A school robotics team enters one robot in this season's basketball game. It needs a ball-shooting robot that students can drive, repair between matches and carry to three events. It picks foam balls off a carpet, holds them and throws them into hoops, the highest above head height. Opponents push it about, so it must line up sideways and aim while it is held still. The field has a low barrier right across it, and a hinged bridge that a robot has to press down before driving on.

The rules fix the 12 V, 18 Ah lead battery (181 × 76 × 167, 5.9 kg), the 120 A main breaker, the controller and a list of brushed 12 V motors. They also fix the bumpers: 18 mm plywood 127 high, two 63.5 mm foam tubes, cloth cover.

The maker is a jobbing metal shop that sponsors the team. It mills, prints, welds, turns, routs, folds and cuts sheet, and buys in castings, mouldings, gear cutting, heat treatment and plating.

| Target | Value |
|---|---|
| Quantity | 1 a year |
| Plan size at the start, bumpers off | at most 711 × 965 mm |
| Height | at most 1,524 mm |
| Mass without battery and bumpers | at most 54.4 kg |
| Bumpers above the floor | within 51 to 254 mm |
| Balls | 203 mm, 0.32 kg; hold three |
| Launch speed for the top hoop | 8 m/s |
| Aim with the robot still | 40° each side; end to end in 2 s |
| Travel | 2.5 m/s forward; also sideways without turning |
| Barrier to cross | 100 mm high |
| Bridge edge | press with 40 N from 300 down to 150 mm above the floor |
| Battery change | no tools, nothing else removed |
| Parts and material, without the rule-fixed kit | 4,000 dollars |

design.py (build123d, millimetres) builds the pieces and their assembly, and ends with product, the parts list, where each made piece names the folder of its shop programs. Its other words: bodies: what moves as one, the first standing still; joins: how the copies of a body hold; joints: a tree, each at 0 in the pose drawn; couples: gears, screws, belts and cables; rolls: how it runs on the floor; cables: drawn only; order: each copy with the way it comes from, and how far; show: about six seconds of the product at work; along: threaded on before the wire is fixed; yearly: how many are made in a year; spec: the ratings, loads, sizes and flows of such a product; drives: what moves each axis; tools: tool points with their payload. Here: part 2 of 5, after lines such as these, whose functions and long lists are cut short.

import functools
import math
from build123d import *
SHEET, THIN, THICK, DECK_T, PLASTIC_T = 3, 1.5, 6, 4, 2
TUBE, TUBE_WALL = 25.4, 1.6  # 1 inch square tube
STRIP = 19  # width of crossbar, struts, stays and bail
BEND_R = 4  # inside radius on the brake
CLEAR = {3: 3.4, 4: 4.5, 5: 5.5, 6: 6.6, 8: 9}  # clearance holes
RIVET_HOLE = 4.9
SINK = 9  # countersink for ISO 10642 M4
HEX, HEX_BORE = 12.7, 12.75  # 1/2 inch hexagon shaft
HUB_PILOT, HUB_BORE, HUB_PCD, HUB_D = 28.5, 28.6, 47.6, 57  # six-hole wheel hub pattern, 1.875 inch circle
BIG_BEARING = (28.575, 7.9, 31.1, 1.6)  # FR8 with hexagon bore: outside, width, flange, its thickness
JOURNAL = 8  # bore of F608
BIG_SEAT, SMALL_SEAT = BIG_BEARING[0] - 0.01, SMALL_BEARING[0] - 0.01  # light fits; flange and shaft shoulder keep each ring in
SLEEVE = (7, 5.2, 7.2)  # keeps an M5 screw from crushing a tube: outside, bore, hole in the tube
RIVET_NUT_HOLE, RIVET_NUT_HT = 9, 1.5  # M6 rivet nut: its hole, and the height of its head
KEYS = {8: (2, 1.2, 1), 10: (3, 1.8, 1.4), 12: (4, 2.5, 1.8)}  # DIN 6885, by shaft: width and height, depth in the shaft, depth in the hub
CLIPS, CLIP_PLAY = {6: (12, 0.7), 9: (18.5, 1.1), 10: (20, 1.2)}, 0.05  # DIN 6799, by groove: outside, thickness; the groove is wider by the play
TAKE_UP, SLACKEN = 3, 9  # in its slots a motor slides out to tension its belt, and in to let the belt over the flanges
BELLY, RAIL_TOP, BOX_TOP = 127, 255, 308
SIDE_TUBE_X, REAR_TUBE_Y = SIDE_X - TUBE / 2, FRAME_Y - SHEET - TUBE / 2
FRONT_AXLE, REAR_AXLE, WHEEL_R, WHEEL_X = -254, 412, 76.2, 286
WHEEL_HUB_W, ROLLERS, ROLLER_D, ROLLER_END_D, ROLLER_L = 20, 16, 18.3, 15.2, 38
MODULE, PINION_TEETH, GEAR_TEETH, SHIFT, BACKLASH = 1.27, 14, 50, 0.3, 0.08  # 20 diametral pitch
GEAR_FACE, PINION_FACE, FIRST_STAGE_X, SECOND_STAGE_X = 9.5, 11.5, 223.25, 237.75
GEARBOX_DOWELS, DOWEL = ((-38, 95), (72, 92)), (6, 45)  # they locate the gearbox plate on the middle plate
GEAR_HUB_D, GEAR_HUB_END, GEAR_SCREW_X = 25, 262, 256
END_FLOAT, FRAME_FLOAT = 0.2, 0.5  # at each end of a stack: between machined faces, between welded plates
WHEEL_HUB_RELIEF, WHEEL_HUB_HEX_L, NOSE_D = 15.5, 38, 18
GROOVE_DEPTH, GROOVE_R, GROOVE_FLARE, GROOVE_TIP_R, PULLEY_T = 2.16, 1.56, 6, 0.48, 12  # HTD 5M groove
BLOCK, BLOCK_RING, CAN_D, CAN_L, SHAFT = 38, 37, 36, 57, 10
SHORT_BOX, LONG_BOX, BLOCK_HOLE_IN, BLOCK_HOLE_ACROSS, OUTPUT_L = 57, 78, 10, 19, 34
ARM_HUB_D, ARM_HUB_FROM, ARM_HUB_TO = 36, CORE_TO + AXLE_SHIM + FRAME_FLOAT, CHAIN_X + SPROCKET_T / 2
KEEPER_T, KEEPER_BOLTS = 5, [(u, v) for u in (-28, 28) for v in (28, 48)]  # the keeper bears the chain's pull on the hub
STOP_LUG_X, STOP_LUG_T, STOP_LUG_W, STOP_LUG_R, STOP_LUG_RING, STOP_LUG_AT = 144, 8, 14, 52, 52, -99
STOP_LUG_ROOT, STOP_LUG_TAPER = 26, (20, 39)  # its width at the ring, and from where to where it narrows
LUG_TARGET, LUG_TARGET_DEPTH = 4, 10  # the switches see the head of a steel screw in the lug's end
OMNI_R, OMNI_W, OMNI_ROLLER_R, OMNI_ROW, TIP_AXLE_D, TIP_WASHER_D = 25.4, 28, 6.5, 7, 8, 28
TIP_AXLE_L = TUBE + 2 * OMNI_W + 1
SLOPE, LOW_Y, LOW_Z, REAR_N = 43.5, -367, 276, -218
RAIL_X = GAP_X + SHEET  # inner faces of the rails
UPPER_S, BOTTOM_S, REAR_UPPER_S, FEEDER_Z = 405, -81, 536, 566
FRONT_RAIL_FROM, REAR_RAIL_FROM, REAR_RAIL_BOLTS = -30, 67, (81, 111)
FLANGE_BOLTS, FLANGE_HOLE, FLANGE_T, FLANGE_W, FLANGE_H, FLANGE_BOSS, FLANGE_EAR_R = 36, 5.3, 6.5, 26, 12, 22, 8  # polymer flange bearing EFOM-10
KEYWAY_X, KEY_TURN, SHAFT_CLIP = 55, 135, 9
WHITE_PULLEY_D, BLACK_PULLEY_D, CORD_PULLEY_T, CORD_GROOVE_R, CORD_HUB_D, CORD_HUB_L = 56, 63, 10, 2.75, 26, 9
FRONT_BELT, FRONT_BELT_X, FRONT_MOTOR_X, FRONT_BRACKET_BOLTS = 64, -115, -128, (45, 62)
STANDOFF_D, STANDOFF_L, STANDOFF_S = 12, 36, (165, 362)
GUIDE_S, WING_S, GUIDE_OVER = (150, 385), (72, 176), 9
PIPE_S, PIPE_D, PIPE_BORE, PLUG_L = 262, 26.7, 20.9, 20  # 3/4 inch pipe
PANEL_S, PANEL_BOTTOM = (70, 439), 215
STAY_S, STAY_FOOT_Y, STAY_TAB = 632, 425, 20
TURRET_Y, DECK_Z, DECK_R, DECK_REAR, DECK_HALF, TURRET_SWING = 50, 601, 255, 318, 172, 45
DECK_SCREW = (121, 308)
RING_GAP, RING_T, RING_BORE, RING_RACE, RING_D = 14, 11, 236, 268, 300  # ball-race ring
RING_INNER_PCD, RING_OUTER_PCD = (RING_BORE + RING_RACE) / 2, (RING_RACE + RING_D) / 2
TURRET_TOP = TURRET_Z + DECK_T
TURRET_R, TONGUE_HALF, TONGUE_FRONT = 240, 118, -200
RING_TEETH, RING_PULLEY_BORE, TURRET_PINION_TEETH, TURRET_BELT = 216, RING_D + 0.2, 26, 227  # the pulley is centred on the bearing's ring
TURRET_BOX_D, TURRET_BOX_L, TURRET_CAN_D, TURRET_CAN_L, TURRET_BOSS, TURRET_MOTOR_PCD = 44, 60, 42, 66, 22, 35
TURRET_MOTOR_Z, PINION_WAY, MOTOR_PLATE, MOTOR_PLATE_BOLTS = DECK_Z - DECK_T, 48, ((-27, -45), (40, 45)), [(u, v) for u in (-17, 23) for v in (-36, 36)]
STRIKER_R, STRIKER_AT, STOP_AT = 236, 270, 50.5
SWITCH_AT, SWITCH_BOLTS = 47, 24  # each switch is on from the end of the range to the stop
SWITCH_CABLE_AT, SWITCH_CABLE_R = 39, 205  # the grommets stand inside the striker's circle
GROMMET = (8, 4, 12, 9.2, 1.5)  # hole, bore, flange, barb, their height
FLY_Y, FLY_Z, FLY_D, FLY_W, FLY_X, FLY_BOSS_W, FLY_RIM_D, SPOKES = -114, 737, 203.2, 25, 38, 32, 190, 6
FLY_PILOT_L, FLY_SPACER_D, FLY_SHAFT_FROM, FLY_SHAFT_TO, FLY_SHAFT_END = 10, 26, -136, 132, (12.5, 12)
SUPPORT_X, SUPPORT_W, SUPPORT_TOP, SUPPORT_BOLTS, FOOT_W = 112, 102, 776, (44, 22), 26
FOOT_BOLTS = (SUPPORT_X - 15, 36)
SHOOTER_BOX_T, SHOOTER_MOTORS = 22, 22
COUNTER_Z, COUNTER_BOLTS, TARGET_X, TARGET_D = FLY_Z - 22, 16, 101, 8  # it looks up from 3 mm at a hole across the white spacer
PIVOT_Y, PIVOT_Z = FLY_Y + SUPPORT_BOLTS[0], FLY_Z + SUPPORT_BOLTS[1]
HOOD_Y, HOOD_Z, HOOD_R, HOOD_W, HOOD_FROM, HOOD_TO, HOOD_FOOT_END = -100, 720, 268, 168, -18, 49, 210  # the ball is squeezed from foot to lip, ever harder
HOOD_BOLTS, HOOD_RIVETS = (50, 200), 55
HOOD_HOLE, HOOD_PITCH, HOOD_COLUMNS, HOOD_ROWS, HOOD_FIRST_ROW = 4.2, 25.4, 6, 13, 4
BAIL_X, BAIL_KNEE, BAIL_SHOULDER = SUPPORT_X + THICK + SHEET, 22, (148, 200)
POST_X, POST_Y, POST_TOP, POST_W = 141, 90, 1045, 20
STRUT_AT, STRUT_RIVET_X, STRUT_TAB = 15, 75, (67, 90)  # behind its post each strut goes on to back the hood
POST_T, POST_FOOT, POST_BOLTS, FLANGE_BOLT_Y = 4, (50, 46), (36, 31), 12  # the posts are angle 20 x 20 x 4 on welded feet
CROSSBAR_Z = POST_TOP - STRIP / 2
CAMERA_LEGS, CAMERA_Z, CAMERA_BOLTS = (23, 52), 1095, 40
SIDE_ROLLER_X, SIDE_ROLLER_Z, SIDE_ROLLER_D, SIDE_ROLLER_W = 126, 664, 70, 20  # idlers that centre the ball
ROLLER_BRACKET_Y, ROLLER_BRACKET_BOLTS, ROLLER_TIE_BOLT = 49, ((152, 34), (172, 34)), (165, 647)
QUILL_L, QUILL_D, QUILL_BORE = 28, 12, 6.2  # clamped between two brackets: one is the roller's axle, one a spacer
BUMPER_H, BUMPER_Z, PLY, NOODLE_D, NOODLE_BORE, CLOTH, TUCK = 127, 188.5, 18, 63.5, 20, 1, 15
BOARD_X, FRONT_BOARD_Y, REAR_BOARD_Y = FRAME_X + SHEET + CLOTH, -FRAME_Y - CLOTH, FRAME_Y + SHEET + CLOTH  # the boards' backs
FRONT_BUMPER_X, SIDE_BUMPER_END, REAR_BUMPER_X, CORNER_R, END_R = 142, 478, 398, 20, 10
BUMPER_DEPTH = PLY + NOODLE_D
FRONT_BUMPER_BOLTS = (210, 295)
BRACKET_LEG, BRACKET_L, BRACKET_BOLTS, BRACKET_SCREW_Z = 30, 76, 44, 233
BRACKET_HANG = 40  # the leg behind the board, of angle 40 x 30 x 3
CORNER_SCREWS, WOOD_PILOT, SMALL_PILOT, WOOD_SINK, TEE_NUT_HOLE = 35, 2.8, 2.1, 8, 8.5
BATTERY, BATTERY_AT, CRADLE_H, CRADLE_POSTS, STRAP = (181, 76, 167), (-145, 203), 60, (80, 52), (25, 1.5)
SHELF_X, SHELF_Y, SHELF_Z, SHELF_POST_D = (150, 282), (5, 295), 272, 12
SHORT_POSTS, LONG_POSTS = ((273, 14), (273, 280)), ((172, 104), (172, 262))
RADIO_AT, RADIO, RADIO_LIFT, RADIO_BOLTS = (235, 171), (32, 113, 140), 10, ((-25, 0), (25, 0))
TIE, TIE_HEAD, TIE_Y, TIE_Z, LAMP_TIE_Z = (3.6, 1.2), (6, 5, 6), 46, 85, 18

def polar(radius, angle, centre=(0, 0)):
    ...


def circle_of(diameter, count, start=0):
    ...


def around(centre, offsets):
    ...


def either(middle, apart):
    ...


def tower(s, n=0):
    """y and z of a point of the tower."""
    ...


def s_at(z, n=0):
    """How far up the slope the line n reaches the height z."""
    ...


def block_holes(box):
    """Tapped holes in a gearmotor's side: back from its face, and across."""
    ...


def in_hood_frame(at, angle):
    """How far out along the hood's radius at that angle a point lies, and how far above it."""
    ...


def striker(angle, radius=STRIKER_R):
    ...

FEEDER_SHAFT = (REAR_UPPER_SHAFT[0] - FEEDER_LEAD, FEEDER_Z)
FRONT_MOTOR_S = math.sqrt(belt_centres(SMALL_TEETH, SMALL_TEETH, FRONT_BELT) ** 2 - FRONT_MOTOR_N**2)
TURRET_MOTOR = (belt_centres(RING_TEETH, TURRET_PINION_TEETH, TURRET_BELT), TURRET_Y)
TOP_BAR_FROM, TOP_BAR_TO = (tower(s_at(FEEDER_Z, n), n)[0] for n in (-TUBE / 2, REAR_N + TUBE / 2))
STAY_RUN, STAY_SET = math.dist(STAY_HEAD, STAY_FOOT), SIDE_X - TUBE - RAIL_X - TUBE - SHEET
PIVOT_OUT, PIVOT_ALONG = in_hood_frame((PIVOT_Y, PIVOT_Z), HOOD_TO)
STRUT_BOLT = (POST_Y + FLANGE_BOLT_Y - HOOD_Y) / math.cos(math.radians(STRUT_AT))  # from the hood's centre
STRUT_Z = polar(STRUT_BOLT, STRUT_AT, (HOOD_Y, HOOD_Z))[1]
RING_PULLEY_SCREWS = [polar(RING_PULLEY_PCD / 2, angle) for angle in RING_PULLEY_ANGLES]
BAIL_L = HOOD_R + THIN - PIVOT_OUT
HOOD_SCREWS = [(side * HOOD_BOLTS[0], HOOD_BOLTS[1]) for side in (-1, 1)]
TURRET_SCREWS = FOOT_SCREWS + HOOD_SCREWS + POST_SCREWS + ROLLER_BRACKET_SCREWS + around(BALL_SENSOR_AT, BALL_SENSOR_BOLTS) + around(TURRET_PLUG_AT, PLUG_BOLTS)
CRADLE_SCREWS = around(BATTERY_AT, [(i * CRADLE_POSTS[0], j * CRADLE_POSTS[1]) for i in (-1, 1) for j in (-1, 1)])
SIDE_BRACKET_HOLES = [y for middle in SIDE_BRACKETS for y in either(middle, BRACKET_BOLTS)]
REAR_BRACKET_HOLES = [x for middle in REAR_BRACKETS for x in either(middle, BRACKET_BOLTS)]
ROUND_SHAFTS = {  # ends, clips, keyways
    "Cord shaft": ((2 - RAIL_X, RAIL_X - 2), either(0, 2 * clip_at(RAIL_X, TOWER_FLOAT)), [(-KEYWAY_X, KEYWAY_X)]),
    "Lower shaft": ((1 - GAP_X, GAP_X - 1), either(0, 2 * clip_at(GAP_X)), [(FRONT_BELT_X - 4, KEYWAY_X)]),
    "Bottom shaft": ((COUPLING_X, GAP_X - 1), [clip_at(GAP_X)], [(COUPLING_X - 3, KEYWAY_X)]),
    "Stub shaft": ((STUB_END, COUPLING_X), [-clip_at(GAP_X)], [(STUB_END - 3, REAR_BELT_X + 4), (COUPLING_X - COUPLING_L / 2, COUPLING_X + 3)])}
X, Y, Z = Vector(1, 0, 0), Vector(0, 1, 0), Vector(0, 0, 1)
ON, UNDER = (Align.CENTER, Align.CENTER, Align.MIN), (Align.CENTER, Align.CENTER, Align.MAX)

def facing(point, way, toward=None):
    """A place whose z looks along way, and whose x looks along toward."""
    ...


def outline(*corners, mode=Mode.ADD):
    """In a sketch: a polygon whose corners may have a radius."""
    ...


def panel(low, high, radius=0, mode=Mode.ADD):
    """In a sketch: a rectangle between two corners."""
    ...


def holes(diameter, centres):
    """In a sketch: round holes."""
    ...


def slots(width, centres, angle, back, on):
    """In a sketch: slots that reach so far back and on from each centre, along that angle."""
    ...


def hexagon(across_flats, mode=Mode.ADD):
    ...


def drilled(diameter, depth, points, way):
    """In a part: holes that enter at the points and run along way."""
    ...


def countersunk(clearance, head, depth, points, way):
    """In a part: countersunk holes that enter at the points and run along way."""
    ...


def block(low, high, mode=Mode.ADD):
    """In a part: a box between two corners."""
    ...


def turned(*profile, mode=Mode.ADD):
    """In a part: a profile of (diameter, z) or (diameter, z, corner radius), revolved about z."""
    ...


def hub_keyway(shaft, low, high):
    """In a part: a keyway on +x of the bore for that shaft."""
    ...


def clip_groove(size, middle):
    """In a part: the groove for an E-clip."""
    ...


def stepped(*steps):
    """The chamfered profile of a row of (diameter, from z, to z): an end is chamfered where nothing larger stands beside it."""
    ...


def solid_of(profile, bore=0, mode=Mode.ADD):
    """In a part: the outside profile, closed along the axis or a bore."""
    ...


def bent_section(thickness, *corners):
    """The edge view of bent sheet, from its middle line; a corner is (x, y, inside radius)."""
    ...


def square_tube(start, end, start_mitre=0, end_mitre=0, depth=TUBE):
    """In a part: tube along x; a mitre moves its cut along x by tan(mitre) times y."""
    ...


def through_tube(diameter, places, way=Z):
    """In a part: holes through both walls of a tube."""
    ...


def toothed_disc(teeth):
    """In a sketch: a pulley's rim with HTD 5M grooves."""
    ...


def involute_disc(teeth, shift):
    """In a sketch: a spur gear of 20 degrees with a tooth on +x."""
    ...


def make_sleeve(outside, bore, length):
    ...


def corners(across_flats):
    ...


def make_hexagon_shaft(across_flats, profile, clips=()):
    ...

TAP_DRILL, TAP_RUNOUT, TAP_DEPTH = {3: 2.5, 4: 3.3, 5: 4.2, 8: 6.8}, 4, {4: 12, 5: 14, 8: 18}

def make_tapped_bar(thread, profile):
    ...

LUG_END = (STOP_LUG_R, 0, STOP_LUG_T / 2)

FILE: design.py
def make_stop_lug():
    half = [(STOP_LUG_TAPER[0], -STOP_LUG_ROOT / 2), (STOP_LUG_TAPER[1], -STOP_LUG_W / 2, 10), (STOP_LUG_R, -STOP_LUG_W / 2, 2)]
    with BuildPart() as lug:
        with BuildSketch() as blank:
            Circle(STOP_LUG_RING / 2)
            outline(*half, *[(x, -y, *rest) for x, y, *rest in reversed(half)])
            fillet(blank.vertices().group_by(Axis.X)[0], STOP_LUG_T / 2)
            holes(ARM_HUB_D + 0.2, [(0, 0)])
        extrude(amount=STOP_LUG_T)
        drilled(LUG_TARGET, LUG_TARGET_DEPTH, [LUG_END], -X)  # tapped M4
        drilled(TAP_DRILL[LUG_TARGET], LUG_TARGET_DEPTH + TAP_RUNOUT, [LUG_END], -X)
    return lug.part


def make_hub_keeper():
    """A half bearing over the arm's hub, drawn about the hub's axis."""
    half, top = (size + 7 for size in max(KEEPER_BOLTS))
    with BuildPart() as keeper:
        with BuildSketch():
            panel((-half, 4), (half, top), 4)
            holes(ARM_HUB_D + 0.2, [(0, 0)])
            holes(CLEAR[4], KEEPER_BOLTS)
        extrude(amount=KEEPER_T)
    return keeper.part


def tip_axle_profile():
    return stepped((TIP_AXLE_D + 0.03, -TIP_AXLE_L / 2, TIP_AXLE_L / 2))


def make_tip_axle():
    return make_tapped_bar(4, tip_axle_profile())


def make_tip_washer():
    return make_sleeve(TIP_WASHER_D, CLEAR[4], THIN)


# ---------------------------------------------------------------- made pieces: tower and conveyor
RAIL_MITRE = 90 - SLOPE


def make_front_rail():
    with BuildPart() as rail:
        square_tube(FRONT_RAIL_FROM, s_at(DECK_Z), 0, -RAIL_MITRE)
        through_tube(SLEEVE[2], [*either(0, FLANGE_BOLTS), *STANDOFF_S, *either(UPPER_S, FLANGE_BOLTS)])
        through_tube(SLEEVE[2], FRONT_BRACKET_BOLTS, Y)
    return rail.part


def make_rear_rail():
    with BuildPart() as rail:
        square_tube(REAR_RAIL_FROM, s_at(DECK_Z, REAR_N), 0, -RAIL_MITRE)
        through_tube(SLEEVE[2], [*REAR_RAIL_BOLTS, *STANDOFF_S, PIPE_S, *either(REAR_UPPER_S, FLANGE_BOLTS)])
        through_tube(RIVET_HOLE, [STAY_S])
    return rail.part


def make_top_bar():
    with BuildPart() as bar:
        square_tube(TOP_BAR_FROM, TOP_BAR_TO, RAIL_MITRE, RAIL_MITRE)
        through_tube(SLEEVE[2], either(FEEDER_SHAFT[0], FLANGE_BOLTS))
    return bar.part


def make_crush_sleeve():
    return make_sleeve(*SLEEVE[:2], TUBE)


def switch_screws():
    return [striker(side * SWITCH_AT, r) for side in (-1, 1) for r in either(STRIKER_R, SWITCH_BOLTS)]


def make_deck():
    with BuildPart() as deck:
        with BuildSketch():
            with Locations((0, TURRET_Y)):
                Circle(DECK_R)
            panel((-DECK_HALF, TURRET_Y), (DECK_HALF, DECK_REAR), 4)
            holes(RING_BORE, [(0, TURRET_Y)])
            holes(CLEAR[5], around((0, TURRET_Y), circle_of(RING_INNER_PCD, 4, 45)))
            slots(PINION_WAY, [TURRET_MOTOR], 0, SLACKEN, TAKE_UP)  # the turret's pinion comes up through here
            holes(4, around(TURRET_MOTOR, MOTOR_PLATE_BOLTS))  # tapped M4
            holes(CLEAR[5], [DECK_SCREW])
            holes(CLEAR[6], [striker(side * STOP_AT) for side in (-1, 1)])
            holes(3, switch_screws())  # tapped M3
            holes(GROMMET[0], [striker(side * SWITCH_CABLE_AT, SWITCH_CABLE_R) for side in (-1, 1)])
        extrude(amount=DECK_T)
    return deck.part


def make_turret_motor_plate():
    with BuildPart() as plate:
        with BuildSketch():
            panel(*MOTOR_PLATE, 5)
            holes(TURRET_BOSS + 0.2, [(0, 0)])
            slots(CLEAR[4], MOTOR_PLATE_BOLTS, 0, TAKE_UP, SLACKEN)
        extrude(amount=DECK_T)
        countersunk(CLEAR[4], SINK, DECK_T, [(x, y, DECK_T) for x, y in circle_of(TURRET_MOTOR_PCD, 4, 45)], -Z)
    return plate.part


def make_round_shaft(name):
    ends, clips, keyways = ROUND_SHAFTS[name]
    width, depth, _ = KEYS[SHAFT]
    with BuildPart() as shaft:
        solid_of(stepped((SHAFT, *ends)))
        for middle in clips:
            clip_groove(SHAFT_CLIP, middle)
        with BuildSketch(Plane.YZ.offset(SHAFT / 2)):
            for low, high in keyways:
                with Locations((0, (low + high) / 2)):
                    SlotOverall(high - low, width, 90)
        extrude(amount=-depth, mode=Mode.SUBTRACT)
    return shaft.part


def cord_pulley_profile(diameter):
    return stepped((CORD_HUB_D, -CORD_PULLEY_T / 2 - CORD_HUB_L, -CORD_PULLEY_T / 2), (diameter, -CORD_PULLEY_T / 2, CORD_PULLEY_T / 2))


CORD_SCREW_Z, CORD_BORE, INSERT = -(CORD_PULLEY_T + CORD_HUB_L) / 2, SHAFT + 0.05, (5, 6)


def make_cord_pulley(diameter):
    with BuildPart() as pulley:
        solid_of(cord_pulley_profile(diameter), CORD_BORE)
        Torus(diameter / 2, CORD_GROOVE_R, mode=Mode.SUBTRACT)
        hub_keyway(SHAFT, -CORD_PULLEY_T / 2 - CORD_HUB_L, CORD_PULLEY_T / 2)
        drilled(INSERT[0], CORD_HUB_D / 2, [(CORD_HUB_D / 2, 0, CORD_SCREW_Z)], -X)  # for the set screw's brass insert
    return pulley.part


def make_front_motor_bracket():
    """x is the robot's; y runs up the rail."""
    rail, low, high = -RAIL_X - TUBE / 2, FRONT_BRACKET_BOLTS[0] - 12, FRONT_MOTOR_S + BLOCK / 2
    with BuildPart() as bracket:
        with BuildSketch():
            outline((rail - TUBE / 2, low, 4), (rail + TUBE / 2, low, 4), (FRONT_MOTOR_X, high - BLOCK, 4), (FRONT_MOTOR_X, high, 2), (FRONT_MOTOR_X - 75, high, 2), (FRONT_MOTOR_X - 75, high - BLOCK - 6, 4))
            holes(CLEAR[4], [(FRONT_MOTOR_X - back, FRONT_MOTOR_S + across) for back, across in block_holes(SHORT_BOX)])
            slots(CLEAR[5], [(rail, FRONT_BRACKET_BOLTS[0])], 90, TAKE_UP, FRONT_BRACKET_BOLTS[1] - FRONT_BRACKET_BOLTS[0] + SLACKEN)
        extrude(amount=SHEET)
    return bracket.part


def make_standoff():
    with BuildPart() as standoff:
        solid_of(stepped((STANDOFF_D, 0, STANDOFF_L)), 5)  # tapped M5 right through
    return standoff.part


def make_ball_guide():
    with BuildPart() as guide:
        with BuildSketch():
            panel((GUIDE_S[0], REAR_N - GUIDE_OVER), (GUIDE_S[1], GUIDE_OVER), 3)
            SlotCenterPoint((PIPE_S, REAR_N - GUIDE_OVER), (PIPE_S, REAR_N), PIPE_D + 3, mode=Mode.SUBTRACT)
            holes(CLEAR[5], [(s, n) for s in STANDOFF_S for n in (0, REAR_N)])
        extrude(amount=PLASTIC_T)
    return guide.part


def make_guide_wing():
    with BuildPart() as wing:
        with BuildSketch():
            panel((WING_S[0], REAR_N - GUIDE_OVER), (WING_S[1], GUIDE_OVER), 2)
            holes(CLEAR[5], [(STANDOFF_S[0], n) for n in (0, REAR_N)])
        extrude(amount=PLASTIC_T)
    return wing.part


def make_side_panel():
    front, rear = TUBE / 2, REAR_N - TUBE / 2
    foot = (PANEL_BOTTOM - tower(PANEL_S[0])[1]) / math.cos(math.radians(SLOPE))
    with BuildPart() as side:
        with BuildSketch():
            outline((PANEL_S[0], front, 2), (PANEL_S[0], foot, 2), (s_at(PANEL_BOTTOM, rear), rear, 2), (PANEL_S[1], rear, 2), (PANEL_S[1], front, 2))
            holes(CLEAR[5], [(s, n) for s in STANDOFF_S for n in (0, REAR_N)] + [(s, 0) for s in either(UPPER_S, FLANGE_BOLTS)] + [(PIPE_S, REAR_N)])
        extrude(amount=THIN)
    return side.part


def make_cross_pipe():
    return make_sleeve(PIPE_D, PIPE_BORE, 2 * RAIL_X)


def plug_profile():
    return stepped((PIPE_BORE - 0.1, 0, PLUG_L))


def make_pipe_plug():
    with BuildPart() as plug:
        solid_of(plug_profile(), 5)  # tapped M5 right through
    return plug.part


def round_ends(part, *ends):
    """In a part: rounds the four corners at the ends of a strip that is STRIP wide along z."""
    short = [e for e in part.edges().filter_by(GeomType.LINE) if abs(e.length - SHEET) < 0.01]
    fillet([e for e in short if any(math.dist((e.center().X, e.center().Y), end) < 0.1 for end in ends)], STRIP / 2 - 0.5)


def make_stay():
    ends = (-STRIP / 2, 0), (STAY_RUN + STRIP / 2, STAY_SET)
    with BuildPart() as stay:
        extrude(bent_section(SHEET, ends[0], (STAY_TAB, 0, BEND_R), (STAY_RUN - STAY_TAB, STAY_SET, BEND_R), ends[1]), amount=STRIP / 2, both=True)
        round_ends(stay, *ends)
        drilled(RIVET_HOLE, SHEET, [(0, -SHEET / 2, 0), (STAY_RUN, STAY_SET - SHEET / 2, 0)], Y)
    return stay.part


# ---------------------------------------------------------------- made pieces: turret and shooter
def make_turret_plate():
    with BuildPart() as plate:
        with BuildSketch():
            with Locations((0, TURRET_Y)):
                Circle(TURRET_R)
            panel((-TONGUE_HALF, TONGUE_FRONT), (TONGUE_HALF, TURRET_Y), 4)
            holes(RING_BORE, [(0, TURRET_Y)])
            holes(CLEAR[5], around((0, TURRET_Y), circle_of(RING_OUTER_PCD, 4, 45)))
            holes(CLEAR[4], around((0, TURRET_Y), RING_PULLEY_SCREWS))
            holes(CLEAR[6], [striker(0)])
        extrude(amount=DECK_T)
        countersunk(CLEAR[4], SINK, DECK_T, TURRET_SCREWS, Z)
    return plate.part


def make_ring_pulley():
    with BuildPart() as pulley:
        with BuildSketch():
            toothed_disc(RING_TEETH)
            holes(RING_PULLEY_BORE, [(0, 0)])
            holes(4, RING_PULLEY_SCREWS)  # tapped M4
        extrude(amount=PULLEY_T)
    return pulley.part


def support_bolts():
    return [(i * SUPPORT_BOLTS[0], j * SUPPORT_BOLTS[1]) for i in (-1, 1) for j in (-1, 1)]


def make_flywheel_support(side):
    """Drawn about the flywheel's axis."""
    with BuildPart() as support:
        with BuildSketch():
            outline((-SUPPORT_W / 2, TURRET_TOP - FLY_Z), (SUPPORT_W / 2, TURRET_TOP - FLY_Z), (SUPPORT_W / 2, SUPPORT_TOP - FLY_Z, 1), (-SUPPORT_W / 2, SUPPORT_TOP - FLY_Z, 1))
            holes(BIG_SEAT, [(0, 0)])
            holes(CLEAR[5], support_bolts())
            if side < 0:
                holes(10, [(u, 0) for u in either(0, 2 * SHOOTER_MOTORS + 8)])
                holes(3, [(u, COUNTER_Z - FLY_Z) for u in either(0, COUNTER_BOLTS)])  # tapped M3
        extrude(amount=THICK)
    return support.part


def make_support_foot():
    with BuildPart() as foot:
        with BuildSketch():
            outline((SUPPORT_X, -SUPPORT_W / 2), (SUPPORT_X, SUPPORT_W / 2), (SUPPORT_X - FOOT_W, SUPPORT_W / 2, 4), (SUPPORT_X - FOOT_W, -SUPPORT_W / 2, 4))
            holes(CLEAR[4], [(FOOT_BOLTS[0], v) for v in either(0, 2 * FOOT_BOLTS[1])])
        extrude(amount=DECK_T)
    return foot.part


FLY_HUB_HALF = FLY_X - FLY_BOSS_W / 2
FLY_HUB_END = FLY_HUB_HALF + FLY_PILOT_L


def flywheel_hub_profile():
    return stepped((HUB_PILOT, -FLY_HUB_END, -FLY_HUB_HALF), (HUB_D, -FLY_HUB_HALF, FLY_HUB_HALF), (HUB_PILOT, FLY_HUB_HALF, FLY_HUB_END))


def make_flywheel_hub():
    with BuildPart() as hub:
        solid_of(flywheel_hub_profile())
        with BuildSketch():
            hexagon(HEX_BORE)
            with Locations(*circle_of(HUB_PCD, 6)):
                Circle(TAP_DRILL[5] / 2)
        extrude(amount=FLY_HUB_END, both=True, mode=Mode.SUBTRACT)
        for side in (-1, 1):
            drilled(5, TAP_DEPTH[5], [(x, y, side * FLY_HUB_HALF) for x, y in circle_of(HUB_PCD, 6)], -Z * side)  # tapped M5
        drilled(5, HUB_D / 2, [(0, HUB_D / 2, 0)], -Y)  # tapped M5, for the set screw
    return hub.part


FLY_SPACER_BORE, FLY_SPACER_HEX_L = 15, 24  # the hexagon turns it with the shaft


def flywheel_spacer_profile():
    end = SUPPORT_X - BIG_BEARING[3] - FRAME_FLOAT
    return stepped((FLY_SPACER_D, FLY_HUB_END, end - 3), (NOSE_D, end - 3, end))


def make_flywheel_spacer():
    profile = flywheel_spacer_profile()
    end = profile[-1][1]
    with BuildPart() as spacer:
        solid_of(profile)
        drilled(FLY_SPACER_BORE, end - FLY_SPACER_HEX_L - FLY_HUB_END, [(0, 0, FLY_HUB_END)], Z)
        hexagon_prism(HEX_BORE, FLY_HUB_END, end, Mode.SUBTRACT)
        drilled(TARGET_D, FLY_SPACER_D, [(0, FLY_SPACER_D / 2, TARGET_X)], -Y)
    return spacer.part


def flywheel_shaft_profile():
    end, long = FLY_SHAFT_END
    return stepped((corners(HEX) + 0.1, FLY_SHAFT_FROM, FLY_SHAFT_TO - long), (end, FLY_SHAFT_TO - long, FLY_SHAFT_TO))


def make_flywheel_shaft():
    return make_hexagon_shaft(HEX, flywheel_shaft_profile())


def hood_point(run):
    """y, z and the outward angle of the hood's ball side, so far along it from the start of its curve."""
    curve = HOOD_R * math.radians(HOOD_TO - HOOD_FROM)
    angle = HOOD_FROM + math.degrees(min(run, curve) / HOOD_R)
    return *polar(max(run - curve, 0), HOOD_TO + 90, polar(HOOD_R, angle, (HOOD_Y, HOOD_Z))), angle


def hood_rivets():
    return [(*polar(BAIL_L - THIN, HOOD_TO, (PIVOT_Y, PIVOT_Z)), x) for x in either(0, 2 * HOOD_RIVETS)]


def strut_rivets(radius):
    return [(*polar(radius, STRUT_AT, (HOOD_Y, HOOD_Z)), x) for x in either(0, 2 * STRUT_RIVET_X)]


def make_hood():
    """x and y are the robot's y and z."""
    middle, centre, foot = HOOD_R + THIN / 2, (HOOD_Y, HOOD_Z), TURRET_TOP + THIN / 2
    start = polar(middle, HOOD_FROM, centre)
    heel = polar((start[1] - foot) / math.cos(math.radians(HOOD_FROM)), HOOD_FROM - 90, start)
    crown = polar(middle / math.cos(math.radians(HOOD_TO - HOOD_FROM) / 2), (HOOD_FROM + HOOD_TO) / 2, centre)
    lip = polar(PIVOT_ALONG + STRIP / 2, HOOD_TO + 90, polar(middle, HOOD_TO, centre))
    with BuildPart() as hood:
        extrude(bent_section(THIN, (HOOD_FOOT_END, foot), (*heel, 2), (*crown, HOOD_R), lip), amount=HOOD_W / 2, both=True)
        for row in range(HOOD_ROWS):
            y, z, angle = hood_point(HOOD_FIRST_ROW + row * HOOD_PITCH)
            out = Vector(*polar(1, angle))
            drilled(HOOD_HOLE, 3 * THIN, [Vector(y, z, (k - (HOOD_COLUMNS - 1) / 2) * HOOD_PITCH) - out * THIN for k in range(HOOD_COLUMNS)], out)
        drilled(RIVET_HOLE, THIN, hood_rivets(), Vector(*polar(1, HOOD_TO)))
        drilled(RIVET_HOLE, 3 * THIN, strut_rivets(HOOD_R - THIN), Vector(*polar(1, STRUT_AT)))
        drilled(CLEAR[4], THIN, [(y, TURRET_TOP, x) for x, y in HOOD_SCREWS], Y)
    return hood.part


def make_bail():
    """The steel strap that holds the hood's lip against the ball; y runs from the pivot bolts to the lip."""
    leg = BAIL_X + SHEET / 2
    half = [(leg, -STRIP / 2), (leg, BAIL_KNEE, BEND_R), (*BAIL_SHOULDER, BEND_R), (HOOD_W / 2 + 2, BAIL_L + SHEET / 2, BEND_R)]
    with BuildPart() as bail:
        extrude(bent_section(SHEET, *half, *[(-x, *rest) for x, *rest in reversed(half)]), amount=STRIP / 2, both=True)
        round_ends(bail, half[0], (-leg, -STRIP / 2))
        drilled(CLEAR[5], 2 * (BAIL_X + SHEET), [(-BAIL_X - SHEET, 0, 0)], X)
        drilled(RIVET_HOLE, SHEET, [(x, BAIL_L, 0) for x in either(0, 2 * HOOD_RIVETS)], Y)
    return bail.part


def make_post(side):
    """Its heel is on the axis, and inboard. One leg carries the crossbar; the other points to the rear and carries the strut."""
    front, rear = (X, Y)[::side]
    with BuildPart() as post:
        with BuildSketch(Plane.XY.offset(TURRET_TOP + DECK_T)):
            outline((0, 0), (POST_W, 0), (POST_W, POST_T), (POST_T, POST_T), (POST_T, POST_W), (0, POST_W))
        extrude(amount=POST_TOP - TURRET_TOP - DECK_T)
        drilled(CLEAR[5], POST_T, [front * POST_W / 2 + Z * CROSSBAR_Z], rear)
        drilled(CLEAR[5], POST_T, [rear * FLANGE_BOLT_Y + Z * STRUT_Z], front)
    return post.part


def make_post_foot():
    with BuildPart() as foot:
        with BuildSketch():
            panel((-POST_FOOT[0] / 2, -5), (POST_FOOT[0] / 2, POST_FOOT[1] - 5), 4)
            holes(CLEAR[4], [(x, POST_BOLTS[1]) for x in either(0, POST_BOLTS[0])])
        extrude(amount=DECK_T)
    return foot.part


STRUT_X, STRUT_POST_X = BAIL_X - SHEET / 2, POST_X - (POST_W + SHEET) / 2
STRUT_PIVOT, STRUT_BENDS, STRUT_KNEE = in_hood_frame((PIVOT_Y, PIVOT_Z), STRUT_AT), (150, 182, 224), 198


def make_strut(side):
    """y runs out from the hood's centre. It is set out to its post, and ends in a tab behind the hood."""
    (pivot, high), tab = STRUT_PIVOT, HOOD_R + THIN + SHEET / 2
    bends = [(x, y, BEND_R) for x, y in zip((STRUT_X, STRUT_POST_X, STRUT_POST_X, STRUT_TAB[1]), (*STRUT_BENDS, tab))]
    with BuildPart() as strut:
        extrude(bent_section(SHEET, (STRUT_X, pivot - STRIP), *bends, (STRUT_TAB[0], tab)), amount=high + STRIP, both=True)
        with BuildSketch(Plane.YZ):
            low = [(pivot - STRIP / 2, high * (1 + STRIP / 2 / (STRUT_KNEE - pivot)) - STRIP / 2, 7), (STRUT_KNEE, -STRIP / 2), (tab + SHEET, -STRIP / 2)]
            outline(*low, *[(y, z + STRIP, *rest) for y, z, *rest in reversed(low)])
        extrude(amount=POST_X, mode=Mode.INTERSECT)
        drilled(CLEAR[5], SHEET, [(STRUT_X - SHEET / 2, pivot, high), (STRUT_POST_X - SHEET / 2, STRUT_BOLT, 0)], X)
        drilled(RIVET_HOLE, SHEET, [(STRUT_RIVET_X, tab - SHEET / 2, 0)], Y)
        if side < 0:
            mirror(about=Plane.YZ, mode=Mode.REPLACE)
    return strut.part


CAMERA_LEG_X = sum(CAMERA_LEGS) / 2

def make_crossbar():
    with BuildPart() as bar:
        with BuildSketch():
            RectangleRounded(2 * POST_X + STRIP, STRIP, 1)
            holes(CLEAR[5], [(side * POST_X, 0) for side in (-1, 1)])
            holes(3, [(side * CAMERA_LEG_X, 0) for side in (-1, 1)])  # tapped M3
        extrude(amount=SHEET)
    return bar.part


def make_camera_mount():
    inner, outer = CAMERA_LEGS
    half = [(inner, CAMERA_Z - 28, 3), (inner, CROSSBAR_Z - 9, 2), (outer, CROSSBAR_Z - 9, 2), (outer, CAMERA_Z + 20, 6)]
    with BuildPart() as mount:
        with BuildSketch():
            outline(*half, *[(-x, *rest) for x, *rest in reversed(half)])
            holes(CLEAR[3], [(side * CAMERA_LEG_X, CROSSBAR_Z) for side in (-1, 1)])
            holes(CLEAR[4], [(x, CAMERA_Z) for x in either(0, CAMERA_BOLTS)])
            panel((-12, CAMERA_Z - 18), (12, CAMERA_Z + 8), 2, Mode.SUBTRACT)  # for the camera's plugs
        extrude(amount=SHEET)
    return mount.part


def make_roller_bracket(side):
    upright, foot, top = ROLLER_BRACKET_Y + SHEET / 2, TURRET_TOP + SHEET / 2, SIDE_ROLLER_Z + 12
    with BuildPart() as bracket:
        extrude(Plane.YZ * bent_section(SHEET, (ROLLER_BRACKET_Y - 27, foot), (upright, foot, BEND_R), (upright, top + 1)), amount=TURRET_R, dir=X)
        with BuildSketch(Plane.XZ):
            outline((118, TURRET_TOP - 1), (195, TURRET_TOP - 1), (195, 636), (148, top, 6), (105, top, 6), (105, 655, 6), (118, 642))
        extrude(amount=-TURRET_R, mode=Mode.INTERSECT)
        drilled(CLEAR[6], SHEET, [(x, ROLLER_BRACKET_Y, z) for x, z in ((SIDE_ROLLER_X, SIDE_ROLLER_Z), ROLLER_TIE_BOLT)], Y)
        drilled(CLEAR[4], SHEET, [(x, y, TURRET_TOP) for x, y in ROLLER_BRACKET_BOLTS], Z)
        if side < 0:
            mirror(about=Plane.YZ, mode=Mode.REPLACE)
    return bracket.part


def make_quill():  # greased when it is fitted
    return make_sleeve(QUILL_D, QUILL_BORE, QUILL_L)


# ---------------------------------------------------------------- made pieces: bumpers, drawn about their middle height
SIDE_BOARD_FROM, BOARD_SCREW_Z, HEM_X = FRONT_BOARD_Y - PLY, BRACKET_SCREW_Z - BUMPER_Z, BOARD_X - CLOTH
FRONT_BOARD_FROM, SIDE_BOARD_TO = FRONT_BUMPER_X + END_R, SIDE_BUMPER_END - END_R
SIDE_NOODLE = (FRONT_BOARD_Y - BUMPER_DEPTH + CORNER_R - 5, SIDE_BOARD_TO)
FRONT_NOODLE = (FRONT_BOARD_FROM, BOARD_X + PLY)
REAR_NOODLE = (END_R - REAR_BUMPER_X, REAR_BUMPER_X - END_R)


def make_board(start, end, pilots=(), bolts=(), corner=False):
    """Plywood along x, with its back on z = 0; pilots in both rows, so that it fits either side."""
    with BuildPart() as board:
        block((start, -BUMPER_H / 2, 0), (end, BUMPER_H / 2, PLY))
        if pilots:
            drilled(WOOD_PILOT, PLY, [(x, y, 0) for x in pilots for y in (-BOARD_SCREW_Z, BOARD_SCREW_Z)], Z)
        if bolts:
            drilled(TEE_NUT_HOLE, PLY, [(x, 0, 0) for x in bolts], Z)
            drilled(SMALL_PILOT, 13, [(x + u, v, PLY) for x in bolts for u, v in circle_of(TEE_NUT_SCREWED_PCD, 3)], -Z)
            drilled(WOOD_PILOT, 24, [(end, y, PLY / 2) for y in (-CORNER_SCREWS, CORNER_SCREWS)], -X)
        if corner:
            countersunk(CLEAR[4], WOOD_SINK, PLY, [(start + PLY / 2, y, PLY) for y in (-CORNER_SCREWS, CORNER_SCREWS)], -Z)
    return board.part


def make_side_board():
    return make_board(SIDE_BOARD_FROM, SIDE_BOARD_TO, SIDE_BRACKET_HOLES, corner=True)


def make_front_board():
    return make_board(FRONT_BOARD_FROM, BOARD_X, bolts=FRONT_BUMPER_BOLTS)


def make_rear_board():
    return make_board(-REAR_BUMPER_X, REAR_BUMPER_X, REAR_BRACKET_HOLES)


def make_noodle(span):
    return make_sleeve(NOODLE_D, NOODLE_BORE, span[1] - span[0])


@functools.cache
def corner_pad(grow, behind):
    """Boards and foam of the right bumper as the cloth wraps them, grown outward by so much, and behind the boards by so much."""
    outer, front, half = BOARD_X + BUMPER_DEPTH + grow, FRONT_BOARD_Y - BUMPER_DEPTH - grow, BUMPER_H / 2 + grow
    inner, back, tip, tail = BOARD_X - behind, FRONT_BOARD_Y + behind, FRONT_BUMPER_X - grow, SIDE_BUMPER_END + grow
    with BuildPart() as pad:
        with BuildSketch():
            outline((tip, back), (tip, front), (outer, front), (outer, tail), (inner, tail), (inner, back))
        extrude(amount=half, both=True)
        fillet([e for e in pad.edges() if abs(e.center().Z) > half - 0.1 and (e.center().X > outer - 0.1 or e.center().Y < front + 0.1)], NOODLE_D / 2 + grow)
        ends = [e for e in pad.edges() if (e.center().X < tip + 0.1 and e.center().Y < back - 0.1) or (e.center().Y > tail - 0.1 and e.center().X > inner + 0.1)]
        fillet(ends, END_R + grow)
        with BuildSketch():
            outline((tip, back), (tip, front), (outer, front, CORNER_R + grow), (outer, tail), (inner, tail), (inner, back))
        extrude(amount=half, both=True, mode=Mode.INTERSECT)
    return pad.part


def make_corner_cover():
    with BuildPart() as cover:
        add(corner_pad(CLOTH, CLOTH))
        add(corner_pad(0, CLOTH), mode=Mode.SUBTRACT)
    return cover.part


def make_hem(start, end):  # sewn to the corner cover, and not folded from it
    with BuildPart() as hem:
        block((start, -TUCK / 2, 0), (end, TUCK / 2, CLOTH))
    return hem.part


@functools.cache
def rear_pad(grow):
    """Along x, with the board's back on z = 0."""
    end, half, outer = REAR_BUMPER_X + grow, BUMPER_H / 2 + grow, BUMPER_DEPTH + grow
    with BuildPart() as pad:
        block((-end, -half, -grow), (end, half, outer))
        fillet(pad.edges().filter_by(Axis.X).group_by(Axis.Z)[-1], NOODLE_D / 2 + grow)
        with BuildSketch(Plane.XZ):
            outline((-end, -grow), (end, -grow), (end, outer, END_R + grow), (-end, outer, END_R + grow))
        extrude(amount=half, both=True, mode=Mode.INTERSECT)
    return pad.part


def bare_back(depth, hem=TUCK):
    """Two corners of what the rear cover's hems leave bare."""
    return (hem - REAR_BUMPER_X, hem - BUMPER_H / 2, -depth), (REAR_BUMPER_X - hem, BUMPER_H / 2 - hem, 0)


def make_rear_cover():
    with BuildPart() as cover:
        add(rear_pad(CLOTH))
        add(rear_pad(0), mode=Mode.SUBTRACT)
        block(*bare_back(CLOTH), Mode.SUBTRACT)
    return cover.part


BRACKET_REACH = HEM_X - SIDE_TUBE_X
BRACKET_TOP = RAIL_TOP + RIVET_NUT_HT + SHEET
BRACKET_DROP = BRACKET_TOP - BRACKET_SCREW_Z


def make_bumper_bracket():
    """Angle along z with its heel on the axis: the leg along x lies on the frame, the leg along y on the board."""
    with BuildPart() as bracket:
        with BuildSketch():
            outline((0, 0), (BRACKET_LEG, 0), (BRACKET_LEG, SHEET), (SHEET, SHEET), (SHEET, BRACKET_HANG), (0, BRACKET_HANG))
        extrude(amount=BRACKET_L / 2, both=True)
        drilled(CLEAR[6], SHEET, [(BRACKET_REACH, 0, z) for z in either(0, BRACKET_BOLTS)], Y)
        countersunk(CLEAR[4], WOOD_SINK, SHEET, [(SHEET, BRACKET_DROP, z) for z in either(0, BRACKET_BOLTS)], -X)
    return bracket.part


# ---------------------------------------------------------------- made pieces: what carries the electrics
def make_battery_cradle():
    with BuildPart() as cradle:
        with BuildSketch():
            with Locations(BATTERY_AT):
                RectangleRounded(BATTERY[0] + 18, 2 * CRADLE_POSTS[1] + 18, 6)
                RectangleRounded(BATTERY[0] + 0.6, BATTERY[1] + 2 * STRAP[1] + 0.6, 1.5, mode=Mode.SUBTRACT)
            holes(CLEAR[5], CRADLE_SCREWS)
        extrude(amount=SHEET)
    return cradle.part


def post_profile(length):
    return stepped((SHELF_POST_D, 0, length))


def make_spacer_post(length):
    return make_tapped_bar(5, post_profile(length))


def make_shelf():
    with BuildPart() as shelf:
        with BuildSketch():
            panel(*zip(SHELF_X, SHELF_Y), 6)
            holes(CLEAR[5], SHORT_POSTS + LONG_POSTS)
            holes(CLEAR[4], around(RADIO_AT, RADIO_BOLTS))
            with Locations(*[(x, RADIO_AT[1] + TIE_Y) for x in either(RADIO_AT[0], RADIO[0] + 3)]):
                Rectangle(3, 6, mode=Mode.SUBTRACT)  # for the cable tie
        extrude(amount=SHEET)
    return shelf.part


# ---------------------------------------------------------------- bought pieces: fasteners; a screw's shank points to -z
BUTTON = {3: (5.7, 1.65, 2), 4: (7.6, 2.2, 2.5), 5: (9.5, 2.75, 3)}  # ISO 7380: head, its height, key
CAP = {4: (7, 4, 3), 5: (8.5, 5, 4), 6: (10, 6, 5), 8: (13, 8, 6)}  # ISO 4762
LOCK_NUT = {4: (7, 5), 5: (8, 6.2), 6: (10, 7)}  # ISO 10511: across flats, height


def hexagon_prism(across_flats, low, high, mode=Mode.ADD):
    with BuildSketch(Plane.XY.offset(low)) as section:
        hexagon(across_flats)
    extrude(section.sketch, amount=high - low, mode=mode)


def make_button_screw(d, length):
    head, high, key = BUTTON[d]
    with BuildPart() as screw:
        turned((0, -length), (d, -length), (d, 0), (head, 0), (head, high, 0.85 * high), (0, high))
        hexagon_prism(key, high / 3, high, Mode.SUBTRACT)
    return screw.part


def make_cap_screw(d, length):
    head, high, key = CAP[d]
    with BuildPart() as screw:
        solid_of([(d, -length), (d, 0), (head, 0), (head, high)])
        hexagon_prism(key, high / 2, high, Mode.SUBTRACT)
    return screw.part


def make_sunk_screw(d, length):
    with BuildPart() as screw:
        solid_of([(d, -length), (d, -0.62 * d), (2.24 * d, 0)])
        hexagon_prism(2.5, -2, 0, Mode.SUBTRACT)
    return screw.part


def make_wood_screw(d, length):
    with BuildPart() as screw:
        turned((0, -length), (d, d - length), (d, -d / 2), (2 * d, 0), (0, 0))
        for width, depth in ((d, 0.8), (0.8, d)):
            Box(width, depth, 1.2, align=UNDER, mode=Mode.SUBTRACT)
    return screw.part


def make_hexagon_bolt(d, length):
    with BuildPart() as bolt:
        Cylinder(d / 2, length, align=UNDER)
        hexagon_prism(10, 0, 4)
    return bolt.part


def make_set_screw(d, length):
    with BuildPart() as screw:
        Cylinder(d / 2, length, align=UNDER)
        hexagon_prism(d / 2, -d / 2, 0, Mode.SUBTRACT)
    return screw.part


def make_lock_nut(d):
    flats, high = LOCK_NUT[d]
    with BuildPart() as nut:
        hexagon_prism(flats, 0, 0.7 * high)
        Cylinder(flats / 2 - 0.2, high, align=ON)
        Hole(d / 2)
    return nut.part


def make_wing_nut():
    with BuildPart() as nut:
        Cone(5, 4, 6.5, align=ON)
        with BuildSketch(Plane.XZ):
            for side in (-1, 1):
                outline((side * 3, 1), (side * 12.5, 5, 2), (side * 12.5, 13, 3), (side * 6, 13, 3), (side * 3, 6))
        extrude(amount=1, both=True)
        Hole(5 / 2)
    return nut.part


def make_clip(size):
    """Its mouth looks to +x."""
    outside, thickness = CLIPS[size]
    with BuildPart() as clip:
        with BuildSketch():
            Circle(outside / 2)
            holes(size, [(0, 0)])
            Rectangle(outside, 0.87 * size, align=(Align.MIN, Align.CENTER), mode=Mode.SUBTRACT)
        extrude(amount=thickness)
    return clip.part


def make_key(length):
    width = KEYS[SHAFT][0]
    with BuildPart() as key:
        with BuildSketch():
            SlotOverall(length, width)
        extrude(amount=width)
        chamfer(key.edges().filter_by(Plane.XY), 0.2)
    return key.part


def make_insert():
    with BuildPart() as insert:
        Cylinder(INSERT[0] / 2, INSERT[1], align=UNDER)
        Hole(4 / 2)
    return insert.part


def make_dowel():
    with BuildPart() as dowel:
        solid_of(stepped((DOWEL[0], 0, DOWEL[1])))
    return dowel.part


def make_grommet():
    hole, bore, flange, barb, high = GROMMET
    with BuildPart() as grommet:
        solid_of([(hole - 1, -2 * high), (barb, -high), (barb, 0), (hole, 0), (hole, DECK_T), (flange, DECK_T), (flange, DECK_T + high)], bore)
    return grommet.part


RIVET_NUT_HEAD, RIVET_NUT_BODY, RIVET_NUT_COLLAR, RIVET_NUT_NECK, RIVET_NUT_THREAD = 13, 8.9, 12, 7.2, (7.5, 14)


def make_rivet_nut():
    """As set in the wall of a tube."""
    (start, end), collar = RIVET_NUT_THREAD, -TUBE_WALL - 1.6
    with BuildPart() as nut:
        turned(
            (6, -end), (RIVET_NUT_BODY, -end), (RIVET_NUT_BODY, collar), (RIVET_NUT_COLLAR, collar), (RIVET_NUT_COLLAR, -TUBE_WALL), (RIVET_NUT_BODY, -TUBE_WALL), (RIVET_NUT_BODY, 0),
            (RIVET_NUT_HEAD, 0), (RIVET_NUT_HEAD, RIVET_NUT_HT), (RIVET_NUT_NECK, RIVET_NUT_HT), (RIVET_NUT_NECK, -start), (6, -start))
    return nut.part


BLIND_RIVET_D = 4.8  # body diameter
BLIND_RIVET_GRIP = 4.6  # sheet and tube wall
BLIND_RIVET_HEAD = 10.1  # head diameter
BLIND_RIVET_RIM = 0.7  # thickness of the head's rim, over the sheet
BLIND_RIVET_CROWN = 2  # height of the head over the sheet
BLIND_RIVET_SINK = 0.0  # depth of the 120 degree countersink, 0 for a dome head
BLIND_RIVET_BULB = 7.0  # diameter of the set blind end
BLIND_RIVET_MANDREL = 2.95  # mandrel diameter


def make_blind_rivet_body():
    bore, back = BLIND_RIVET_MANDREL / 2, -BLIND_RIVET_GRIP
    with BuildPart() as body:
        with BuildSketch(Plane.XZ):
            with BuildLine():
                Polyline((BLIND_RIVET_HEAD / 2, BLIND_RIVET_RIM), (BLIND_RIVET_HEAD / 2, 0), (BLIND_RIVET_D / 2, -BLIND_RIVET_SINK), (BLIND_RIVET_D / 2, back))
                Spline((BLIND_RIVET_D / 2, back), (BLIND_RIVET_BULB / 2, back - 0.4 * BLIND_RIVET_D), (0.54 * BLIND_RIVET_D, back - BLIND_RIVET_D), tangents=((1, 0), (-0.2, -1)))  # swollen by the mandrel
                Polyline((0.54 * BLIND_RIVET_D, back - BLIND_RIVET_D), (bore, back - BLIND_RIVET_D), (bore, BLIND_RIVET_CROWN))
                ThreePointArc((bore, BLIND_RIVET_CROWN), (0.32 * BLIND_RIVET_HEAD, BLIND_RIVET_RIM + 0.72 * (BLIND_RIVET_CROWN - BLIND_RIVET_RIM)), (BLIND_RIVET_HEAD / 2, BLIND_RIVET_RIM))
            make_face()
        revolve(axis=Axis.Z)
    return body.part


def make_blind_rivet_mandrel():
    top, tail = 0.3 * BLIND_RIVET_CROWN, -BLIND_RIVET_GRIP - BLIND_RIVET_D
    with BuildPart() as mandrel:
        with Locations((0, 0, (top + tail) / 2)):
            Cylinder(BLIND_RIVET_MANDREL / 2, top - tail)  # broken off inside the head
        with Locations((0, 0, tail - 0.2 * BLIND_RIVET_D)):
            Cylinder(0.46 * BLIND_RIVET_D, 0.4 * BLIND_RIVET_D)
        fillet(mandrel.edges().group_by(Axis.Z)[0], 0.25 * BLIND_RIVET_D)
    return mandrel.part


TEE_NUT_SCREWED_M = 6  # thread, coarse
TEE_NUT_SCREWED_H = 10  # height over all, flange included
TEE_NUT_SCREWED_FLANGE = 25  # flange diameter
TEE_NUT_SCREWED_T = 1.5  # flange thickness
TEE_NUT_SCREWED_BARREL = 8  # barrel diameter
TEE_NUT_SCREWED_HOLE = 3.5  # screw hole
TEE_NUT_SCREWED_SINK = 5.4  # countersink diameter
TEE_NUT_SCREWED_PCD = 17.5  # diameter of the circle that the screw holes lie on


def make_tee_nut_screwed_nut():
    with BuildPart() as nut:
        Cylinder(TEE_NUT_SCREWED_FLANGE / 2, TEE_NUT_SCREWED_T, align=(Align.CENTER, Align.CENTER, Align.MIN))
        with Locations((0, 0, TEE_NUT_SCREWED_T)):
            Cylinder(TEE_NUT_SCREWED_BARREL / 2, TEE_NUT_SCREWED_H, align=(Align.CENTER, Align.CENTER, Align.MAX))
            with PolarLocations(TEE_NUT_SCREWED_PCD / 2, 3):
                CounterSinkHole(TEE_NUT_SCREWED_HOLE / 2, TEE_NUT_SCREWED_SINK / 2, depth=TEE_NUT_SCREWED_T, counter_sink_angle=90)
        Cylinder(TEE_NUT_SCREWED_M / 2, 3 * TEE_NUT_SCREWED_H, mode=Mode.SUBTRACT)  # the thread, at its major diameter
    return nut.part


STAPLE_CROWN = 12.8  # crown width, outside
STAPLE_LEG = 8  # leg length, from the crown's top to the points
STAPLE_T = 0.65  # wire thickness, seen from the front
STAPLE_W = 0.95  # wire width, along the strip


def make_staple_staple():
    middle, tip = (STAPLE_CROWN - STAPLE_T) / 2, STAPLE_T - STAPLE_LEG
    top = (Align.CENTER, Align.MAX)
    with BuildPart() as staple:
        with BuildSketch(Plane.XZ):
            with Locations((0, STAPLE_T)):
                RectangleRounded(STAPLE_CROWN, 2 * STAPLE_LEG, 1.2 * STAPLE_T, align=top)
            RectangleRounded(STAPLE_CROWN - 2 * STAPLE_T, 3 * STAPLE_LEG, 0.4 * STAPLE_T, align=top, mode=Mode.SUBTRACT)
            with Locations((0, tip + STAPLE_T)):
                Rectangle(2 * STAPLE_CROWN, 3 * STAPLE_LEG, align=top, mode=Mode.SUBTRACT)  # ends the legs
            for x in (-middle, middle):
                with BuildLine():
                    Polyline((x - STAPLE_T / 2, tip + STAPLE_T), (x, tip), (x + STAPLE_T / 2, tip + STAPLE_T), close=True)
                make_face()  # chisel point
        extrude(amount=STAPLE_W / 2, both=True)
    return staple.part


# ---------------------------------------------------------------- bought pieces: bearings
def race(outside):
    """Where the two rings of a ball bearing meet."""
    return round(0.64 * outside)


def ball_track(size, grow, mode):
    """In a part: the row of balls, drawn as one ring."""
    with Locations((0, 0, size[1] / 2)):
        Torus(race(size[0]) / 2, 1.5 + grow, mode=mode)


def make_flanged_outer_ring(size):
    outside, width, flange, lip = size
    with BuildPart() as ring:
        turned((race(outside) + 0.2, 0.4), (outside - 4, 0.4), (outside - 4, 0), (flange, 0), (flange, lip), (outside, lip), (outside, width), (outside - 4, width), (outside - 4, width - 0.4), (race(outside) + 0.2, width - 0.4))
        ball_track(size, 0.03, Mode.SUBTRACT)
    return ring.part


def make_inner_ring(size):
    with BuildPart() as ring:
        Cylinder(race(size[0]) / 2, size[1], align=ON)
        ball_track(size, 0, Mode.ADD)
        if size == BIG_BEARING:
            hexagon_prism(HEX_BORE, 0, size[1], Mode.SUBTRACT)
        else:
            Hole(JOURNAL / 2)
    return ring.part


BALL_D, BALL_W = 16, 9  # the ball that lets a flange bearing align itself; drawn as a cylinder


def make_flange_housing():
    taper = math.asin((FLANGE_W / 2 - FLANGE_EAR_R) / (FLANGE_BOLTS / 2))
    long, wide = FLANGE_BOLTS / 2 + FLANGE_EAR_R / math.sin(taper), FLANGE_W / 2 / math.cos(taper)
    with BuildPart() as housing:
        with BuildSketch():
            outline((-long, 0, FLANGE_EAR_R), (0, -wide, FLANGE_W / 2), (long, 0, FLANGE_EAR_R), (0, wide, FLANGE_W / 2))
        extrude(amount=FLANGE_T)
        turned((0, 0), (FLANGE_BOSS, 0), (FLANGE_BOSS, FLANGE_H - 0.5, 1), (0, FLANGE_H - 0.5))
        Hole(BALL_D / 2)
        drilled(FLANGE_HOLE, FLANGE_T, [(x, 0, 0) for x in either(0, FLANGE_BOLTS)], Z)
    return housing.part


def make_flange_insert():
    with BuildPart() as ring:
        solid_of([(BALL_D, FLANGE_H - BALL_W), (BALL_D, FLANGE_H)], SHAFT + 0.05)
    return ring.part


def make_turret_ring(bore, outside, screws):
    with BuildPart() as ring:
        with BuildSketch():
            Circle(outside / 2)
            holes(bore, [(0, 0)])
            holes(5, circle_of(screws, 4, 45))
        extrude(amount=RING_T)
    return ring.part


# ---------------------------------------------------------------- bought pieces: wheels
def mecanum_rollers(hand):
    """The middle of each roller: z along its axis, x outward."""
    places = []
    for k in range(ROLLERS):
        out = Vector(*polar(1, k * 360 / ROLLERS))
        places.append(facing(out * (WHEEL_R - ROLLER_D / 2), Z + Z.cross(out) * hand, out))
    return places


def barrel(middle, end, length, bore):
    with BuildPart() as roller:
        with BuildSketch(Plane.XZ):
            with BuildLine():
                Polyline((end / 2, length / 2), (bore / 2, length / 2), (bore / 2, -length / 2), (end / 2, -length / 2))
                ThreePointArc((end / 2, -length / 2), (middle / 2, 0), (end / 2, length / 2))
            make_face()
        revolve(axis=Axis.Z)
    return roller.part


def make_mecanum_body(hand):
    half, end = WHEEL_HUB_W / 2, ROLLER_L / 2 + 0.3
    dish = [(HUB_BORE, half), (64, half), (84, 16), (112, 16), (112, 14.5), (84, 14.5), (66, half - 2)]
    with BuildPart() as carrier:
        Cylinder(4.8 / 2, 2 * end + 3)
        for side in (-1, 1):
            with BuildSketch(Plane.XY.offset(side * end)):
                outline((-18, -6), (5, -6, 4.5), (5, 6, 4.5), (-18, 6))
            extrude(amount=side * 1.5)
        Cylinder(4.8 / 2, 2 * end + 7)
    with BuildPart() as wheel:
        turned(*dish, *[(d, -z) for d, z in reversed(dish)])
        drilled(CLEAR[5], WHEEL_HUB_W, [(x, y, -half) for x, y in circle_of(HUB_PCD, 6)], Z)
        with Locations(*mecanum_rollers(hand)):
            add(carrier.part)
    return wheel.part


def make_mecanum_rollers(hand):
    with BuildPart() as rollers:
        with Locations(*mecanum_rollers(hand)):
            add(barrel(ROLLER_D, ROLLER_END_D, ROLLER_L, 4.8))
    return rollers.part


OMNI_ROLLER_L = 20


def omni_rollers():
    places = []
    for k in range(8):
        out = Vector(*polar(1, 45 * k + 15))
        places.append(facing(out * (OMNI_R - OMNI_ROLLER_R) + Z * OMNI_ROW * (-1) ** k, Z.cross(out), out))
    return places


def make_omni_core():
    with BuildPart() as core:
        solid_of([(TIP_WASHER_D, -OMNI_W / 2), (2 * OMNI_R - 4, 4 - OMNI_W / 2, 3), (2 * OMNI_R - 4, OMNI_W / 2 - 4, 3), (TIP_WASHER_D, OMNI_W / 2)], TIP_AXLE_D + 0.2)
        with Locations(*omni_rollers()):
            Cylinder(OMNI_ROLLER_R + 0.2, OMNI_ROLLER_L, mode=Mode.SUBTRACT)
    return core.part


def make_omni_rollers():
    with BuildPart() as rollers:
        with Locations(*omni_rollers()):
            add(barrel(2 * OMNI_ROLLER_R, 9, OMNI_ROLLER_L, 3))
    return rollers.part


def make_flywheel_core():
    with BuildPart() as wheel:
        turned((FLY_RIM_D - 14, -FLY_W / 2), (FLY_RIM_D, -FLY_W / 2), (FLY_RIM_D, FLY_W / 2), (FLY_RIM_D - 14, FLY_W / 2), (FLY_RIM_D - 20, 0))
        Cylinder(29.5, FLY_BOSS_W)
        with BuildSketch():
            for k in range(SPOKES):
                outline(*[polar(v, 120 + k * 360 / SPOKES, polar(u, 30 + k * 360 / SPOKES)) for u, v in ((25, -9), (90, -4), (90, 4), (25, 9))])
        extrude(amount=3, both=True)
        with PolarLocations(58, SPOKES, 30):
            Box(64, 3.5, 14)
        Hole(HUB_BORE / 2)
        drilled(CLEAR[5], FLY_BOSS_W, [(x, y, -FLY_BOSS_W / 2) for x, y in circle_of(HUB_PCD, 6)], Z)
    return wheel.part


def make_tread(outside, inside, width, radius):
    with BuildPart() as tread:
        turned((inside, -width / 2), (outside, -width / 2, radius), (outside, width / 2, radius), (inside, width / 2))
    return tread.part


SIDE_ROLLER_RIM, SIDE_HUB_D = 52, 20


def make_side_roller_core():
    half = [(SIDE_HUB_D, 4), (SIDE_ROLLER_RIM - 6, 4), (SIDE_ROLLER_RIM - 4, SIDE_ROLLER_W / 2), (SIDE_ROLLER_RIM, SIDE_ROLLER_W / 2)]
    with BuildPart() as core:
        turned(*half, *[(d, -z) for d, z in reversed(half)])
        solid_of([(SIDE_HUB_D, z) for z in either(0, QUILL_L - 2 * FRAME_FLOAT)], QUILL_D + 0.1)
    return core.part


# ---------------------------------------------------------------- bought pieces: gears, pulleys, belts and chain
def make_gear(teeth, middle, boss, low, high, bore):
    """A spur gear about the robot's x, with its boss; the bore is a hexagon."""
    face = GEAR_FACE if teeth == GEAR_TEETH else PINION_FACE
    with BuildPart() as gear:
        with BuildSketch(Plane.XY.offset(middle)):
            involute_disc(teeth, -SHIFT if teeth == GEAR_TEETH else SHIFT)
        extrude(amount=face / 2, both=True)
        solid_of([(boss, low), (boss, high)])
        hexagon_prism(bore, low, high, Mode.SUBTRACT)
        if high > GEAR_SCREW_X:
            drilled(5, boss / 2, [(0, boss / 2, GEAR_SCREW_X)], -Y)
    return gear.part


STAGE_JOINT, MOTOR_SHAFT_L, PINION_HUB_D, PINION_SCREW_Z = 230, 30, 15, 24
